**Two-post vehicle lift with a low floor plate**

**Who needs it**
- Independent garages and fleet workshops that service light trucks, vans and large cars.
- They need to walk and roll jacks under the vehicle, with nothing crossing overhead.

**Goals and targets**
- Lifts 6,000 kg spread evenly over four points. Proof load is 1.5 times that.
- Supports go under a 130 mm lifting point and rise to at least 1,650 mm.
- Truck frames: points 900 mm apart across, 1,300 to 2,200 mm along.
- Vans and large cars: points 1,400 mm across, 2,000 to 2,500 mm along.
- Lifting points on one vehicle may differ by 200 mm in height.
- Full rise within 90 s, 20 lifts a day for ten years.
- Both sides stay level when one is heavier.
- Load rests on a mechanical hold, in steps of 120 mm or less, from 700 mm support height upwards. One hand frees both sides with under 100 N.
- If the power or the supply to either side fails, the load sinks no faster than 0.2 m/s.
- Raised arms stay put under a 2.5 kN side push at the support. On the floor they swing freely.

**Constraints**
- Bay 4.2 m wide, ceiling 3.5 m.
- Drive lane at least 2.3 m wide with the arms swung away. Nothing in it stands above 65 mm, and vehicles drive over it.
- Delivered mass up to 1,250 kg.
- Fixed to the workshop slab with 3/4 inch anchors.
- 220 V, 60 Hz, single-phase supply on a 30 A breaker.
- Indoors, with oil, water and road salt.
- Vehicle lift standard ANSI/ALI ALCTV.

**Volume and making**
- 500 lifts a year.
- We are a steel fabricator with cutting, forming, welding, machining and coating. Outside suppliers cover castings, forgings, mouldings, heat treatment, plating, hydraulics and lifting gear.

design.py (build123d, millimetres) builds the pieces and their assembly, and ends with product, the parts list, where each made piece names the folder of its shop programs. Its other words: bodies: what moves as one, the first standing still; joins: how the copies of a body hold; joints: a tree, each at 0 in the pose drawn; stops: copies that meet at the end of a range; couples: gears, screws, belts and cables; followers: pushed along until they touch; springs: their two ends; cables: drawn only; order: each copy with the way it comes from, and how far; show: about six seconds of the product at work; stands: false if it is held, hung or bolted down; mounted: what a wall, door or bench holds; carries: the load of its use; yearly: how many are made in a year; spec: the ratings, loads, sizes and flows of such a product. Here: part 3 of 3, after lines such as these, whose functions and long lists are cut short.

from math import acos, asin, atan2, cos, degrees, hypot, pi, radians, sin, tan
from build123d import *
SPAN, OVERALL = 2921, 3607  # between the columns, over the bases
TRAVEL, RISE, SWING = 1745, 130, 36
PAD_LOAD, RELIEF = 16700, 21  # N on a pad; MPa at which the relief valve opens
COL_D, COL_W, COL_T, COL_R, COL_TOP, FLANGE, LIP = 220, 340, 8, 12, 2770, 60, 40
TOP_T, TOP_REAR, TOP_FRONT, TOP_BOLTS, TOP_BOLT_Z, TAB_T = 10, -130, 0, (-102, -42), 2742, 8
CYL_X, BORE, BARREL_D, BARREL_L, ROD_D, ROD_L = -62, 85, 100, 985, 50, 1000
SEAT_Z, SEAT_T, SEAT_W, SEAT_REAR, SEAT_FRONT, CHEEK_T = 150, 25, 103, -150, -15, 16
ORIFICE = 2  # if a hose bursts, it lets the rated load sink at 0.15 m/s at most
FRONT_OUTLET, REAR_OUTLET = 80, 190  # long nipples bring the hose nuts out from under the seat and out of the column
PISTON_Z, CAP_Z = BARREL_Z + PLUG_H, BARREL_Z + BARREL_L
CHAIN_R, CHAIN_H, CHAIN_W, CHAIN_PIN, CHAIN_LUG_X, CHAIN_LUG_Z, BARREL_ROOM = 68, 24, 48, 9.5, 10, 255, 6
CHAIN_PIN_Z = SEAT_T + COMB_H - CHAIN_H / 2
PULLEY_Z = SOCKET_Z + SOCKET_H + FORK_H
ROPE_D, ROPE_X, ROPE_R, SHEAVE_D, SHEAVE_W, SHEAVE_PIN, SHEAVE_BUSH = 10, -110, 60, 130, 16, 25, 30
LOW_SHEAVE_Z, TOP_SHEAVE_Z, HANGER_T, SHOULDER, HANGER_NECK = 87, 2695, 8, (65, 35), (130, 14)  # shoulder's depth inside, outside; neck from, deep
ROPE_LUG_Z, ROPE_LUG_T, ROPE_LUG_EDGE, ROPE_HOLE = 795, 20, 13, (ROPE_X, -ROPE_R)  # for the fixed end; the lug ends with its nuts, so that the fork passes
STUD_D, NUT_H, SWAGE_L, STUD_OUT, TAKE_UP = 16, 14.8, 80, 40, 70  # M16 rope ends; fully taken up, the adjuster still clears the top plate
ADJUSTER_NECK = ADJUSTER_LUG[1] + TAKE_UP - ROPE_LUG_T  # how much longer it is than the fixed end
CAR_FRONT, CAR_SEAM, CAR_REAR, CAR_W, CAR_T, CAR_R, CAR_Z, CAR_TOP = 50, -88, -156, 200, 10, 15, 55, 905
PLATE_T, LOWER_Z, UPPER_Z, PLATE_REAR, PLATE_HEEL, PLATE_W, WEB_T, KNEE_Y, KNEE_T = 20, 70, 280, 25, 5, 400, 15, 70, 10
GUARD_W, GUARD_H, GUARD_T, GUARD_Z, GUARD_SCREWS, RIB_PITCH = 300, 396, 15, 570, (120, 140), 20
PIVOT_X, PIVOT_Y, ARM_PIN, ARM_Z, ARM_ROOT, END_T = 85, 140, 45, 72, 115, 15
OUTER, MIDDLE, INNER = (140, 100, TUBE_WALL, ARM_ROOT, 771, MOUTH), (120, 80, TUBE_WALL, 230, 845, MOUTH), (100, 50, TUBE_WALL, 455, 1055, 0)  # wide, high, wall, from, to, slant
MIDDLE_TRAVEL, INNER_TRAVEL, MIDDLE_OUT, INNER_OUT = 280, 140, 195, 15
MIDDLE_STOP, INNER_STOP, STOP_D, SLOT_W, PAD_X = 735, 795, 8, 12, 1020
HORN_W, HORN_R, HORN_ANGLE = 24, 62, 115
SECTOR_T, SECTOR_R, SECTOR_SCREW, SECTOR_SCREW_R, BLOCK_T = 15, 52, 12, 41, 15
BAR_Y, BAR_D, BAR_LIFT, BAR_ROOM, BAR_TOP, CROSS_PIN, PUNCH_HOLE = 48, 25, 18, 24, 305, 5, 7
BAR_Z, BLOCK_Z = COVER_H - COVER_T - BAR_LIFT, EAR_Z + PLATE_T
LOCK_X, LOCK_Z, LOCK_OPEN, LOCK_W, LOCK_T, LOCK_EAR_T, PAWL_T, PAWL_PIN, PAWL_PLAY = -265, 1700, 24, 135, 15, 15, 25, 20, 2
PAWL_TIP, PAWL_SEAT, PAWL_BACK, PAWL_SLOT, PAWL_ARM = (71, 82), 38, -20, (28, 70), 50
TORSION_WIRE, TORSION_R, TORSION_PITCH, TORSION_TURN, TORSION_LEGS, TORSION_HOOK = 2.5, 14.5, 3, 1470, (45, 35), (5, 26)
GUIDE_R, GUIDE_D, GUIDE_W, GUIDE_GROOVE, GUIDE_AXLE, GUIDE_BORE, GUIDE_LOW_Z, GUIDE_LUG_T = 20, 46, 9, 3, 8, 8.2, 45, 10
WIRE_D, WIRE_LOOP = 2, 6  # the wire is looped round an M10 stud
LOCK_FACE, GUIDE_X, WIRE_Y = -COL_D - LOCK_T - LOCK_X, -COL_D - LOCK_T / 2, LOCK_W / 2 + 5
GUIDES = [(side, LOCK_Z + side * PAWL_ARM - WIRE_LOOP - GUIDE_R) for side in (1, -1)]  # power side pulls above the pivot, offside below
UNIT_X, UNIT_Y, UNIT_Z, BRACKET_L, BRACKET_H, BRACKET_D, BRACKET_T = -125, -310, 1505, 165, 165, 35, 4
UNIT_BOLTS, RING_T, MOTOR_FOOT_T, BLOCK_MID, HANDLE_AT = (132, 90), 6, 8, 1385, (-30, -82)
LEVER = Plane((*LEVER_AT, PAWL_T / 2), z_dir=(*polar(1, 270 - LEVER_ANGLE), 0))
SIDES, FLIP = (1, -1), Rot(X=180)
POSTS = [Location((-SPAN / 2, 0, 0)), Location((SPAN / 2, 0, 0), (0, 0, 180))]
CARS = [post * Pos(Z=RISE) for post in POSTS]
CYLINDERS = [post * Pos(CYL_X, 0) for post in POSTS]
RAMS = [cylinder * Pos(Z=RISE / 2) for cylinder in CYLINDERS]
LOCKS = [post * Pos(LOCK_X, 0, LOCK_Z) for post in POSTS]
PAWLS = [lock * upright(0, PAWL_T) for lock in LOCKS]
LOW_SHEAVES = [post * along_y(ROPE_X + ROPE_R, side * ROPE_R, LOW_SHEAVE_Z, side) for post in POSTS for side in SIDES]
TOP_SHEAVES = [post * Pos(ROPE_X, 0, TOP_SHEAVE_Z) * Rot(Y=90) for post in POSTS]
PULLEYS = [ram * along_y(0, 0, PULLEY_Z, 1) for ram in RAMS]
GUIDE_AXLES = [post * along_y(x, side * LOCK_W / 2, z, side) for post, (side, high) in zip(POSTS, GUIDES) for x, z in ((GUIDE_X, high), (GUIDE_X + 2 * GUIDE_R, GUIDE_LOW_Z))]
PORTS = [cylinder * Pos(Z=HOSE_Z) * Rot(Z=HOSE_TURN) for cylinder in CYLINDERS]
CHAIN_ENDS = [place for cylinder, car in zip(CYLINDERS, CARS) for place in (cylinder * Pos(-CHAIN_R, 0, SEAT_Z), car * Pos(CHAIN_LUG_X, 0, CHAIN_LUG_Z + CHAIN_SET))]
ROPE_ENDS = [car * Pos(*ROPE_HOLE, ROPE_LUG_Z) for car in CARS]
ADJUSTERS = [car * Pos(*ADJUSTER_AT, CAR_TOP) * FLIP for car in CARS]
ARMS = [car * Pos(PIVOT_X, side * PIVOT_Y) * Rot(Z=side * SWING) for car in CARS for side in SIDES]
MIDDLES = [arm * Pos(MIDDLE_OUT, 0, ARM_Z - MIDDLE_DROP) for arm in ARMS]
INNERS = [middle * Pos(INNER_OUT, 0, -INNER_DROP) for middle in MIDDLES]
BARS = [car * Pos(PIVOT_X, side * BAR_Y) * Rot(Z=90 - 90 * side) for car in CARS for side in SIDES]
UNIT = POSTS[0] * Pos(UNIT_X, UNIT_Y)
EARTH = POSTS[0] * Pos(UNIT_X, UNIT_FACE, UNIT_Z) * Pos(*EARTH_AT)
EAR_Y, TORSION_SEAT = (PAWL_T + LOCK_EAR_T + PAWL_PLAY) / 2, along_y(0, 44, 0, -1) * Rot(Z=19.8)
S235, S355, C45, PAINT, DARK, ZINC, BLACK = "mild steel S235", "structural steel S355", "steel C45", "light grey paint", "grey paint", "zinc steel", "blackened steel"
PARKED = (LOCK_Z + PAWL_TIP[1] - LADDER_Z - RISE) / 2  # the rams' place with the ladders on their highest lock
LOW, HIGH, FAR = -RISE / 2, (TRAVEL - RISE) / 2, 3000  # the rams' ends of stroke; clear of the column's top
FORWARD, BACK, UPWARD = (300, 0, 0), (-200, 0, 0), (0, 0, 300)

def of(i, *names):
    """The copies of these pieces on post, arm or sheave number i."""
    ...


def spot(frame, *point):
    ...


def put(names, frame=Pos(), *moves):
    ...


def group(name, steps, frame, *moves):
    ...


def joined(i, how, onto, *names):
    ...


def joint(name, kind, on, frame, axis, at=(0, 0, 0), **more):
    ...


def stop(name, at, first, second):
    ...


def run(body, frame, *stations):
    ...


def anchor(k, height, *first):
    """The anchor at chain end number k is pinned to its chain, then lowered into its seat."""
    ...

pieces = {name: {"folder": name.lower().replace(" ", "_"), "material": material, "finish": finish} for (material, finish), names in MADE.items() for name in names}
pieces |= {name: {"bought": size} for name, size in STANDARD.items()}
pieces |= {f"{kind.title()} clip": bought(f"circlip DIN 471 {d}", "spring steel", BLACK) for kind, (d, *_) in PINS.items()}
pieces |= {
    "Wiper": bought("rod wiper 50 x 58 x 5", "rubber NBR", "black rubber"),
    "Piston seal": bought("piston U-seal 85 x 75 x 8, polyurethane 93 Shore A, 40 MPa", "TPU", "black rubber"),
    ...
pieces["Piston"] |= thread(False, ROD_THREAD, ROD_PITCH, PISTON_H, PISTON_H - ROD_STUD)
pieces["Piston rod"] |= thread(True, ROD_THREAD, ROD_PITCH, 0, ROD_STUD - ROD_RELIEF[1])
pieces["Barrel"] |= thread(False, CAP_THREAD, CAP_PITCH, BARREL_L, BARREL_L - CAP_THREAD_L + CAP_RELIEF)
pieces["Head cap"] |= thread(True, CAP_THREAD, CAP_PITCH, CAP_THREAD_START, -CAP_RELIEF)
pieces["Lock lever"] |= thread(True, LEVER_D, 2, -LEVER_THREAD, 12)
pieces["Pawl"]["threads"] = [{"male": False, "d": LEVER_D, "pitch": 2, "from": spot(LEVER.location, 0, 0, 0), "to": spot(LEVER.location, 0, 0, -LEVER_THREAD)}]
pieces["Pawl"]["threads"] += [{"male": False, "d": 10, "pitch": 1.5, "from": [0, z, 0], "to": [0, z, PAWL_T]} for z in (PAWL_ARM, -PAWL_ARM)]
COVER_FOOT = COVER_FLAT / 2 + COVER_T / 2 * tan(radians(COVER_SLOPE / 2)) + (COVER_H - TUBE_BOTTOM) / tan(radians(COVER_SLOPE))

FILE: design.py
SWING_IN = degrees(atan2(OUTER[0] / 2, ARM_ROOT - END_T) + asin((COVER_FOOT - PIVOT_Y) / hypot(OUTER[0] / 2, ARM_ROOT - END_T))) - SWING
CORNER_R = CAR_R + CAR_T
CORNER = Vector(PIVOT_X - CAR_FRONT + CORNER_R, PIVOT_Y - CAR_W / 2 + CORNER_R)
HORN_SHORT = acos((CORNER.length ** 2 + HORN_R ** 2 - (CORNER_R + HORN_W / 2) ** 2) / (2 * CORNER.length * HORN_R))

SWING_OUT = 180 + degrees(atan2(CORNER.Y, CORNER.X) - HORN_SHORT) - HORN_ANGLE - SWING

bodies, joins, joints, stops, followers, springs, cables, order, later = {"frame": []}, [], [], [], [], [], [], [], []

for i, (post, n, side) in enumerate(zip(POSTS, (1, 2), SIDES)):
    ram, car, pawl, pulley = f"ram {n}", f"carriage {n}", f"pawl {n}", f"chain pulley {n}"
    bodies[ram] = of(i, "Piston", "Piston seal", "Guide ring", "Piston rod", "Fork socket", "Fork screw", "Fork cheek", "Pin keeper", "Pulley pin", "Pulley clip", "Grease nipple")
    bodies[pulley] = of(i, "Chain pulley", "Pulley bush")
    bodies[car] = of(i, "Carriage body", "Carriage back", "Ladder", "Chain lug", "Carriage brace", "Rope lug", "Slider spacer", "Slider holder", "Slider", "Lower arm plate", "Upper arm plate",
                     "Carriage web", "Carriage gusset", "Door guard", "Guard sleeve", "Guard screw", "Carriage cover", "Carriage cover washer", "Carriage cover screw")
    bodies[car] += of(i, "Chain adjuster", "Chain setting nut", "Chain lock nut", "Adjuster split pin") + of(2 * i + 1, "Anchor pin", "Anchor split pin")
    bodies[car] += of(i, "Adjuster lug", "Rope end", "Rope adjuster", "Rope nut") + of(i + 2, "Rope nut")
    bodies[car] += [copy for k in (2 * i, 2 * i + 1) for copy in of(k, "Bar guide", "Arm pin", "Arm clip")]
    bodies[pawl] = of(i, "Pawl", "Wire stud", "Wire nut", "Wire washer") + (["Lock lever-1", "Lever nut-1", "Lever grip-1"] if i == 0 else [])

    # Welds are MIG fillets, and a V seam round the barrel's foot; the carriage's two butt seams and the welds of tail pad, pad socket and disc are ground flush.
    # Seat cheeks are welded on their inner side, the lower arm plates from below, clear of sheaves and ears. The web has 7 mm fillets.
    # A bar guide has 8 mm fillets on the lower arm plate along both free edges, and up the wall and the web; its top stays bare for the block.
    joins += joined(i, "weld", "Base plate", "Column", "Foot gusset", "Adapter rack", "Seat cheek", "Guide lug", "End cover")
    joins += joined(i, "weld", "Column", "Foot gusset", "Collar", "Lock plate") + joined(i, "weld", "Cylinder seat", "Seat cheek") + joined(i, "weld", "Lock plate", "Lock ear")
    joins += joined(i, "weld", "Top plate", "Top tab", "Sheave hanger", "Rear hanger") + joined(i, "weld", "Sheave hanger", "Top tab") + joined(i, "weld", "Rear hanger", "Top tab")
    joins += joined(i, "weld", "Barrel", "Cylinder base") + joined(i, "weld", "Fork socket", "Fork cheek") + joined(i, "weld", "Fork cheek", "Pin keeper")
    joins += joined(i, "weld", "Carriage body", "Carriage back", "Chain lug", "Carriage brace", "Adjuster lug", "Slider spacer", "Lower arm plate", "Upper arm plate", "Carriage web", "Carriage gusset")
    joins += joined(i, "weld", "Carriage back", "Ladder", "Rope lug", "Slider spacer") + joined(i, "weld", "Upper arm plate", "Carriage web", "Carriage gusset") + joined(i, "weld", "Lower arm plate", "Carriage web")
    joins += [[*pair, "weld"] for pair in zip(of(i, "Slider holder"), of(i, "Slider spacer"))]
    joins += [[*pair, "weld"] for pair in zip(of(i, "Adapter rack"), of(i, "Foot gusset")[::-side])]
    joins += [[of(i + 2, "Rope nut")[0], *of(i, "Adjuster lug"), "rests"]]  # the rope's pull keeps the adjuster on its lug
    joins += joined(i, "press", "Chain pulley", "Pulley bush") + joined(i, "snap", "Pulley pin", "Pulley clip") + joined(i, "snap", "Pawl pin", "Pawl clip")
    joins += joined(i, "snap", "Piston", "Guide ring") + joined(i, "weld", "End cover", "Cover nut") + [[f"Cover rib-{n}", "Floor cover-1", "weld"]]

    joints += [joint(ram, "slide", "frame", RAMS[i], (0, 0, 1), (0, 0, CAP_Z), range=[LOW, HIGH], after={"pawl 1": LOCK_OPEN}, holds_by="load"),
               joint(car, "slide", "frame", CARS[i], (0, 0, 1), (-COL_D / 2, 0, GUARD_Z), range=[2 * LOW, 2 * HIGH]),
               joint(pulley, "hinge", ram, PULLEYS[i], (0, 0, 1)),
               joint(pawl, "hinge", "frame", LOCKS[i], (0, -1, 0), range=[0, LOCK_OPEN])]
    stops += [stop(ram, LOW, *of(i, "Piston", "Cylinder base")), stop(ram, HIGH, *of(i, "Piston", "Head cap")),
              stop(pawl, 0, *of(i, "Pawl", "Lock plate")), stop(pawl, LOCK_OPEN, *of(i, "Pawl", "Lock plate"))]
    tips = [(TORSION_R, -TORSION_LEGS[0], 0), (*tuple(Vector(TORSION_R, TORSION_LEGS[1] + TORSION_HOOK[0]).rotate(Axis.Z, TORSION_TURN))[:2], 42)]
    springs += [{"copy": f"Pawl spring-{n}", "from": ["frame", spot(LOCKS[i] * TORSION_SEAT, *tips[0])], "to": [pawl, spot(LOCKS[i] * TORSION_SEAT, *tips[1])]}]
    for y in (-CHAIN_W / 4, CHAIN_W / 4):
        cables += [{"d": CHAIN_H - 1, "finish": BLACK, "through": run("frame", CHAIN_ENDS[2 * i], ((0, y, CHAIN_PIN_Z), (0, 0, 1)))
                    + run(ram, RAMS[i] * Pos(0, y, PULLEY_Z), ((-CHAIN_R, 0, 0), (0, 0, 1)), ((0, 0, CHAIN_R), (1, 0, 0)), ((CHAIN_R, 0, 0), (0, 0, -1)))
                    + run(car, CHAIN_ENDS[2 * i + 1], ((0, y, CHAIN_PIN_Z), (0, 0, -1)))}]
    rope_tip, low_x, low_z = ROPE_LUG_T + SWAGE_L, ROPE_X + ROPE_R, LOW_SHEAVE_Z - ROPE_R
    cables += [{"d": ROPE_D, "finish": "steel", "through": run(car, ROPE_ENDS[i], ((0, 0, rope_tip), (0, 0, 1)))
                + run("frame", post, ((ROPE_X, -ROPE_R, TOP_SHEAVE_Z), (0, 0, 1)), ((ROPE_X, 0, TOP_SHEAVE_Z + ROPE_R), (0, 1, 0)), ((ROPE_X, ROPE_R, TOP_SHEAVE_Z), (0, 0, -1)),
                      ((ROPE_X, ROPE_R, LOW_SHEAVE_Z), (0, 0, -1)), ((low_x, ROPE_R, low_z), (1, 0, 0)), ((SPAN - low_x, ROPE_R, low_z), (1, 0, 0)),
                      ((SPAN - ROPE_X, ROPE_R, LOW_SHEAVE_Z), (0, 0, 1)))
                + run(f"carriage {3 - n}", ADJUSTERS[1 - i], ((0, 0, rope_tip + ADJUSTER_NECK), (0, 0, -1)))}]

    order += [put(of(i, "Base plate"), post, UPWARD), put(of(i, "Seat cheek"), post, UPWARD), put(of(i, "Cylinder seat"), post, UPWARD), put(of(i, "Guide lug", "End cover"), post, UPWARD),
              put(of(i, "Cover nut"), post, (60, 0, 0)), put(of(i, "Column"), post, UPWARD), put(of(i, "Foot gusset"), post, (-400, 0, 0)), put(of(i, "Adapter rack"), post, UPWARD),
              put(of(i, "Collar", "Lock plate"), post, (-400, 0, 0)), put(of(i, "Lock ear"), post, BACK)]
    order += [put(["Unit bracket-1"], post, (0, -200, 0))] if i == 0 else []
    for k, frame, top in ((2 * i, LOW_SHEAVES[2 * i], 0), (2 * i + 1, LOW_SHEAVES[2 * i + 1], 0), (4 + i, TOP_SHEAVES[i], 1)):
        sheave = f"sheave {k + 1}"
        bodies[sheave] = of(k, "Sheave", "Sheave bush")
        joins += joined(k, "press", "Sheave", "Sheave bush") + joined(k, "snap", "Sheave pin", "Sheave clip")
        joints += [joint(sheave, "hinge", "frame", frame, (0, 0, 1))]
        bushed, outward = [put(of(k, "Sheave")), put(of(k, "Sheave bush"), frame, (0, 0, 40))], 13 * SIDES[k % 2]
        if top:
            head = [put(of(i, "Top plate")), put(of(i, "Top tab"), post, (0, 0, -200)), put(of(i, "Sheave hanger", "Rear hanger"), post, (0, 0, -200)),
                    *group(sheave, bushed, post, (0, 0, -200)), put(of(k, "Sheave pin"), post, FORWARD), put(of(k, "Sheave washer"), post, BACK), put(of(k, "Sheave clip"), post, BACK)]
        else:
            order += [*group(sheave, bushed, post, (0, 0, FAR)), put(of(k, "Sheave pin"), post, (0, -4 * outward, 0), FORWARD),
                      *[put([name], post, (0, outward, 0), (0, 0, FAR)) for name in of(k, "Sheave washer", "Sheave clip")]]
    order += group(f"cylinder {n}", [put(of(i, "Cylinder base")), put(of(i, "Barrel"), post, UPWARD), *[put([name], post, (0, 0, -50)) for name in (f"Port seal-{n}", ("Hose tee-1", "Hose elbow-1")[i])],
        *group(f"piston {n}", [put(of(i, "Piston")), put(of(i, "Piston seal"), post, (0, 0, -50)), put(of(i, "Guide ring"), post, (0, 0, 50)), put(of(i, "Piston rod"), post, UPWARD)], post, (0, 0, 1100)),
        *group(f"cap {n}", [put(of(i, "Head cap")), put(of(i, "Wiper"), post, (0, 0, 50)), put(of(i, "Breather"), post, (0, 50, 0))], post, UPWARD)], post, (0, 0, FAR))
    order += [put(of(i, "Seat screw"), post, FORWARD), put(of(i, "Front nipple"), PORTS[i], (30, 0, 0), (0, 0, 60), FORWARD)] + [put(["Rear nipple-1"], PORTS[i], (-300, 0, 0))] * (i == 0)
    order += [*anchor(2 * i, FAR, put(of(i, "Chain anchor"))), put(of(i, "Chain nut"), post, (0, 0, -35), (-55, 0, 0), (0, 0, FAR)), put(of(i, "Nut split pin"), post, (-50, 0, 0), (0, 0, FAR))]

    welded = [put(of(i, "Carriage body")), put(of(i, "Chain lug", "Carriage brace", "Adjuster lug"), post, BACK),
              *group(f"back {n}", [put(of(i, "Carriage back")), put(of(i, "Rope lug"), post, FORWARD), put(of(i, "Ladder"), post, BACK)], post, BACK),
              put(of(i, "Slider spacer"), post, (-300, 0, 0)), put(of(i, "Slider holder"), post, (-400, 0, 0)), put(of(i, "Lower arm plate"), post, FORWARD),
              put(of(i, "Carriage web"), post, FORWARD), put(of(i, "Upper arm plate"), post, FORWARD), put(of(i, "Carriage gusset"), post, FORWARD)]
    steps = [put(of(i, "Slider")[:2], post, (20, 0, 0), (0, 200, 0)), put(of(i, "Slider")[2:4], post, (20, 0, 0), (0, -200, 0)), put(of(i, "Slider")[4:], post, BACK),
             *anchor(2 * i + 1, 900, put(of(i, "Chain adjuster")), put(of(i, "Chain lock nut"), post, (0, 0, -100))),
             put(of(i, "Chain setting nut"), post, (0, 0, -45), (-50, 0, 0), (0, 0, -300)), put(of(i, "Adjuster split pin"), post, (0, -40, 0), (0, 0, -300))]
    # The ends come swaged on their ropes, which are reeved on site
    steps += [put(of(i, "Rope end"), post, UPWARD), *[put([name], post, (0, 0, -900)) for name in of(i, "Rope nut")],
              put(of(i, "Rope adjuster"), post, (0, 0, -900)), *[put([name], post, UPWARD) for name in of(i + 2, "Rope nut")]]
    for k, turn in zip((2 * i, 2 * i + 1), SIDES):
        arm, middle, inner, bar = (f"{name} {k + 1}" for name in ("arm", "middle", "inner", "restraint"))
        bodies[arm] = of(k, "Outer arm", "Arm end plate", "Arm rib", "Arm strap", "Upper ear", "Lower ear", "Toe guard", "Mouth band", "Sector", "Sector screw", "Middle stop screw")
        bodies[middle] = of(k, "Middle arm", "Tail pad", "Inner stop screw") + of(k + 4, "Mouth band")
        bodies[inner] = of(k, "Inner arm", "Arm strip", "Pad socket", "Adapter", "Pad stem", "Pad disc", "Rubber pad", "Pad sleeve", "Pad screw")
        bodies[bar] = of(k, "Lock bar", "Lock block", "Bar pin", "Pull ring")
        joins += joined(k, "weld", "Arm end plate", "Outer arm", "Arm rib", "Arm strap", "Upper ear", "Lower ear") + joined(k, "weld", "Outer arm", "Arm rib", "Arm strap", "Toe guard", "Mouth band")
        joins += [[*of(k + 4, "Mouth band"), *of(k, "Middle arm"), "weld"]] + joined(k, "weld", "Middle arm", "Tail pad")
        joins += joined(k, "weld", "Arm strap", "Upper ear", "Arm rib") + joined(k, "weld", "Inner arm", "Arm strip", "Pad socket") + joined(k, "weld", "Pad disc", "Pad stem")
        joins += joined(k, "rests", "Pad socket", "Adapter") + joined(k, "rests", "Adapter", "Pad disc") + joined(k, "snap", "Arm pin", "Arm clip")
        joins += [[*of(k, "Tall adapter"), of(i, "Adapter rack")[1], "rests"]] + joined(k, "rests", "Tall adapter", "Medium adapter")
        joins += joined(k, "press", "Lock bar", "Bar pin") + joined(k, "press", "Bar pin", "Lock block")
        joins += [[*of(k, "Bar guide"), name, "weld"] for name in of(i, "Lower arm plate", "Carriage body", "Carriage web")]
        # The telescopes are set by hand and held by friction under the vehicle's weight.
        joints += [joint(arm, "hinge", car, ARMS[k], (0, 0, turn), (0, 0, UPPER_Z), range=[SWING_IN, SWING_OUT], after={"ram 1": LOW}, holds_by=of(k, "Lock block", "Sector")),
                   joint(middle, "slide", arm, MIDDLES[k], (1, 0, 0), (MIDDLE_STOP - MIDDLE_OUT, 0, 0), range=[-MIDDLE_OUT, MIDDLE_TRAVEL - MIDDLE_OUT]),
                   joint(inner, "slide", middle, INNERS[k], (1, 0, 0), (INNER_STOP - INNER_OUT, 0, 0), range=[-INNER_OUT, INNER_TRAVEL - INNER_OUT]),
                   joint(bar, "slide", car, BARS[k], (0, 0, 1), (0, 0, UPPER_Z), range=[0, BAR_ROOM])]
        stops += [stop(arm, SWING_IN, *of(k, "Arm end plate"), "Floor cover-1"), stop(arm, SWING_OUT, *of(k, "Upper ear"), f"Carriage body-{n}"),
                  *[stop(middle, end, *of(k, "Middle arm", "Middle stop screw")) for end in (-MIDDLE_OUT, MIDDLE_TRAVEL - MIDDLE_OUT)],
                  *[stop(inner, end, *of(k, "Arm strip", "Inner stop screw")) for end in (-INNER_OUT, INNER_TRAVEL - INNER_OUT)],
                  stop(bar, 0, *of(k, "Lock block", "Bar guide")), stop(bar, BAR_ROOM, of(k, "Bar pin")[1], f"Lower arm plate-{n}")]
        followers += [{"joint": bar, "between": [*of(k, "Lock bar"), f"End cover-{n}"], "toward": -1}]
        springs += [{"copy": f"Restraint spring-{k + 1}", "from": [bar, spot(BARS[k], 0, 0, BLOCK_Z + BLOCK_T)], "to": [car, spot(BARS[k], 0, 0, UPPER_Z)]}]
        welded += [put(of(k, "Bar guide"), post, FORWARD)]
        steps += [put(of(k, "Lock block"), post, FORWARD), put(of(k, "Restraint spring"), post, FORWARD), put(of(k, "Lock bar"), post, (0, 0, -400)),
                  put(of(k, "Pull ring"), post, (0, 0, 20), FORWARD), put(of(k, "Bar pin"), post, FORWARD)]
        frame = ARMS[k]
        later += group(arm, [put(of(k, "Outer arm")), put(of(k, "Arm end plate"), frame, BACK), put(of(k, "Arm rib"), frame, UPWARD), put(of(k, "Upper ear", "Lower ear"), frame, BACK),
            put(of(k, "Arm strap"), frame, UPWARD), put(of(k, "Toe guard"), frame, (0, 200 * turn, 0)), put(of(k, "Mouth band"), frame, FORWARD), put(of(k, "Sector"), frame, BACK),
            put(of(k, "Sector screw"), frame, (0, 0, 40), BACK)], post, (0, 400 * turn, 0))
        later += [put(of(k, "Arm pin"), post, (0, 0, 40), (0, 0, 700)), put(of(k, "Arm clip"), post, (0, 0, -60), FORWARD),
                  *group(middle, [put(of(k, "Middle arm")), put(of(k + 4, "Mouth band"), frame, FORWARD), put(of(k, "Tail pad"), frame, UPWARD)], frame, (600, 0, 0)),
                  *group(inner, [put(of(k, "Inner arm")), put(of(k, "Arm strip", "Pad socket"), frame, UPWARD)], frame, (500, 0, 0)),
                  put(of(k, "Middle stop screw"), frame, (0, 0, -40)), put(of(k, "Inner stop screw", "Adapter"), frame, UPWARD),
                  *group(f"pad {k + 1}", [put(of(k, "Pad stem")), *[put(of(k, name), frame, UPWARD) for name in ("Pad disc", "Rubber pad", "Pad sleeve", "Pad screw")]], frame, UPWARD),
                  put(of(k, "Tall adapter"), post, UPWARD), put(of(k, "Medium adapter"), post, UPWARD)]
    order += group(car, welded + steps, post, (0, 0, FAR))
    order += group(f"fork {n}", [put(of(i, "Fork socket")), put(of(i, "Fork cheek"), post, UPWARD), put(of(i, "Pin keeper"), post, (0, 50, 0)),
        *group(pulley, [put(of(i, "Chain pulley")), put(of(i, "Pulley bush"), post, (0, 100, 0))], post, UPWARD),
        put(of(i, "Pulley pin"), post, (0, 150, 0)), put(of(i, "Pulley clip"), post, (0, -50, 0)), put(of(i, "Grease nipple"), post, (0, 50, 0))], post, (0, 0, 1700))
    order += [put(of(i, "Fork screw"), post, FORWARD), *group(f"top {n}", head, post, UPWARD)]
    for k, turn in zip((0, 2), SIDES):
        order += [put([name], post, (0, 0, -60), (TOP_REAR - 30 - x, 0, 0), UPWARD) for name, x in zip(of(i, "Top nut")[k:k + 2], TOP_BOLTS)]
        order += [put(of(i, name)[k:k + 2], post, (0, 80 * turn, 0)) for name in ("Top washer", "Top bolt")]
    beside = (0, 150 * side, 0)
    for k in (2 * i, 2 * i + 1):
        bodies[f"guide pulley {k + 1}"] = of(k, "Guide pulley")
        joints += [joint(f"guide pulley {k + 1}", "hinge", "frame", GUIDE_AXLES[k], (0, 0, 1), (0, 0, 5))]
    order += [put(of(i, "Pawl"), post, BACK), put(of(i, "Pawl spring"), post, (0, 150, 0)), put(of(i, "Pawl pin"), post, (0, 200, 0)), put(of(i, "Pawl clip"), post, (0, -200, 0)),
              put(of(2 * i + 1, "Guide pulley"), post, (0, 0, FAR)), put(of(2 * i + 1, "Guide axle"), post, (0, 22 * side, 0), (0, 0, FAR)),
              put(of(2 * i, "Guide pulley"), post, BACK), put(of(2 * i, "Guide axle"), post, beside),
              *[put([name], post, beside) for name in of(i, "Wire stud") + of(i, "Wire nut")[:2] + of(i, "Wire washer") + of(i, "Wire nut")[2:]]]
    if i == 0:
        lever = PAWLS[0] * LEVER.location
        order += group("lever", [put(["Lock lever-1"]), put(["Lever nut-1"], lever, (0, 0, -30)), put(["Lever grip-1"], lever, (0, 0, 120))], lever, (0, 0, 30), (0, 0, 90))
    order += [put(of(i, "Lock cover"), post, BACK), put(of(i, "Lock cover screw"), post, BACK)]
    later += [put(of(i, "Door guard", "Carriage cover"), post, FORWARD), put(of(i, "Guard sleeve", "Carriage cover washer"), post, FORWARD),
              put(of(i, "Guard screw", "Carriage cover screw"), post, FORWARD)]

FOUR = range(1, 5)
order += group("floor cover", [put(["Floor cover-1"]), put(["Cover rib-1", "Cover rib-2"], Pos(), (0, 0, -100))], Pos(), UPWARD)
order += [put([f"{name}-{k}" for k in FOUR], Pos(), UPWARD) for name in ("Cover washer", "Cover bolt")]
order += [put([name], Pos(), (0, 0, lift), (-100, 0, 0)) for name, lift in (("Earth washer-1", -5), ("Earth bolt-1", -20), ("Earth nut-1", 15))]
order += [put([f"Mounting ring-{k}" for k in FOUR], Pos(), (0, -100, 0)), put(["Motor-1", "Valve block-1", "Tank-1", "Lowering handle-1"], Pos(), (0, -300, 0))]
for k, out in zip(FOUR, (-100, -100, 100, 100)):
    order += [put([f"Unit bolt-{k}"], Pos(), (0, -31, 0), (out, 0, 0)), put([f"Unit nut-{k}"], Pos(), (0, 15, 0), (2 * out, 0, 0))]
order += later

bodies["handle"] = ["Lowering handle-1"]
joins += [["Unit bracket-1", "Column-1", "weld"], ["Lever grip-1", "Lock lever-1", "press"]]
# The lowering valve's own spring returns the handle when it is let go
joints += [joint("handle", "hinge", "frame", UNIT, (1, 0, 0), (*HANDLE_AT, BLOCK_MID), range=[0, 12], holds_by="hand")]
couples = [{"follows": "carriage 1", "drive": "ram 1", "ratio": 2, "cable": True},
           {"follows": "carriage 2", "drive": "carriage 1", "ratio": 1, "cable": True},
           {"follows": "ram 2", "drive": "carriage 2", "ratio": 0.5, "cable": True},
           {"follows": "pawl 2", "drive": "pawl 1", "ratio": 1, "cable": True}]


def release_wire(i, sense):
    """One post's half of the lock wire: round the pawl's stud, where it is set and clamped between washers, then over both guide pulleys to the floor."""
    side, high = GUIDES[i]
    loop = ((0, 0, WIRE_LOOP), (-sense, 0, 0)), ((-WIRE_LOOP, 0, 0), (0, 0, -sense)), ((0, 0, -WIRE_LOOP), (sense, 0, 0))
    stations = run(f"pawl {i + 1}", LOCKS[i] * Pos(0, side * WIRE_Y, side * PAWL_ARM), *loop) + run(
        "frame", POSTS[i] * Pos(GUIDE_X, side * WIRE_Y), ((0, 0, high + GUIDE_R), (sense, 0, 0)), ((GUIDE_R, 0, high), (0, 0, -sense)),
        ((GUIDE_R, 0, GUIDE_LOW_Z), (0, 0, -sense)), ((2 * GUIDE_R, 0, GUIDE_LOW_Z - GUIDE_R), (sense, 0, 0)))
    return stations[::sense]


def floor_hose(i, sense):
    """One post's half of the hose between the cylinders, down to the slab."""
    stations = run("frame", PORTS[i], ((FRONT_OUTLET, 0, 0), (sense, 0, 0))) + run("frame", POSTS[i], ((90, 32, 32), (8 * sense, 0, -sense)), ((320, 0, 7), (sense, 0, 0)))
    return stations[::sense]


DOWN = (0, 0, -1)

cables += [
    {"d": WIRE_D, "finish": "steel", "through": release_wire(0, 1) + release_wire(1, -1)},
    {"d": 14, "finish": "black rubber", "through": run(  # supply hose, EN 857 2SC DN6, down the column's back to a swept 90 degree steel end
        "frame", POSTS[0], ((UNIT_X - 74, UNIT_Y, BLOCK_MID), (-1, 0, 0)), ((-285, -230, 1290), (0, 1, -1)), ((-290, -65, 1000), DOWN), ((-290, -65, 90), DOWN))
        + run("frame", PORTS[0], ((-REAR_OUTLET, 0, 0), (1, 0, 0)))},
    {"d": 14, "finish": "black rubber", "through": floor_hose(0, 1) + floor_hose(1, -1)},
    {"d": 11, "finish": "black rubber", "through": run(  # three-core lead from the shop's isolator and 30 A breaker
        "frame", POSTS[0], ((UNIT_X - 30, UNIT_Y - 98, 1425), DOWN), ((-225, -345, 1360), (-1, 2, -1)), ((-300, -220, 1250), (0, 1, -1)), ((-300, -25, 950), DOWN),
        ((-300, -25, 110), DOWN), ((-335, 15, 35), (-2, 2, -1)), ((-390, 70, 5.5), (-1, 1, 0)))},
    {"d": 4, "finish": "green plastic", "through": run(  # earth bond from the motor, which sits on rubber, to the frame
        "frame", UNIT, ((-65, 37, 1418), (-1, 1, 0)), ((-82, 85, 1412), (0, 1, 0))) + run("frame", EARTH, ((-4, -4, -3), (1, 1, 0)))},
]

product = {
    "name": "Two-post floor-plate vehicle lift", "yearly": 500, "pieces": pieces, "bodies": bodies, "joins": joins, "joints": joints, "stops": stops,
    "couples": couples, "followers": followers, "springs": springs, "cables": cables, "order": order,
    "stands": False, "mounted": ["Base plate-1", "Base plate-2"],  # by twelve slab anchors, set on site and not drawn
    "carries": [{"on": [f"Rubber pad-{k}" for k in FOUR], "newtons": 4 * PAD_LOAD}],
    "show": [{"move": {"pawl 1": LOCK_OPEN}, "seconds": 0.3}, {"move": {"ram 1": HIGH}, "seconds": 2.2}, {"move": {"pawl 1": 0}, "seconds": 0.3},
             {"move": {"handle": 12, "ram 1": PARKED}, "seconds": 0.4}, {"move": {"handle": 0, "ram 1": HIGH}, "seconds": 0.4},
             {"move": {"pawl 1": LOCK_OPEN, "handle": 12}, "seconds": 0.3}, {"move": {"ram 1": LOW}, "seconds": 1.8},
             {"move": {"handle": 0, "pawl 1": 0, **{f"arm {k}": 90 - SWING for k in FOUR}, **{f"middle {k}": -MIDDLE_OUT for k in FOUR}}, "seconds": 1.2}],
    "spec": {"size": [OVERALL, None, COL_TOP + TOP_T], "grams": 1123000, "volts": 220, "watts": 2200,
             "work": [{"drive": "ram 1", "by": "fluid", "out": "carriage 1", "travel": TRAVEL, "newtons": 2 * PAD_LOAD, "rated": round(RELIEF * pi * BORE ** 2 / 4)}],
             "flows": [{"of": "oil", "bar": 10 * RELIEF, "in": start, "out": end, "bore": bore}
                       for port, base, inlet in zip(PORTS, CYLINDERS, (15 - REAR_OUTLET, FRONT_OUTLET - 15))
                       for start, end, bore in ((spot(port, inlet, 0, 0), spot(base, 0, 0, SEAT_Z + SEAT_T), 6), (spot(base, 0, 0, SEAT_Z + SEAT_T), spot(base, 0, 0, PISTON_Z + 10), ORIFICE))],
             "loads": [{"in": "Barrel-1", "bar": 10 * RELIEF}, {"in": "Barrel-2", "bar": 10 * RELIEF}]},
}
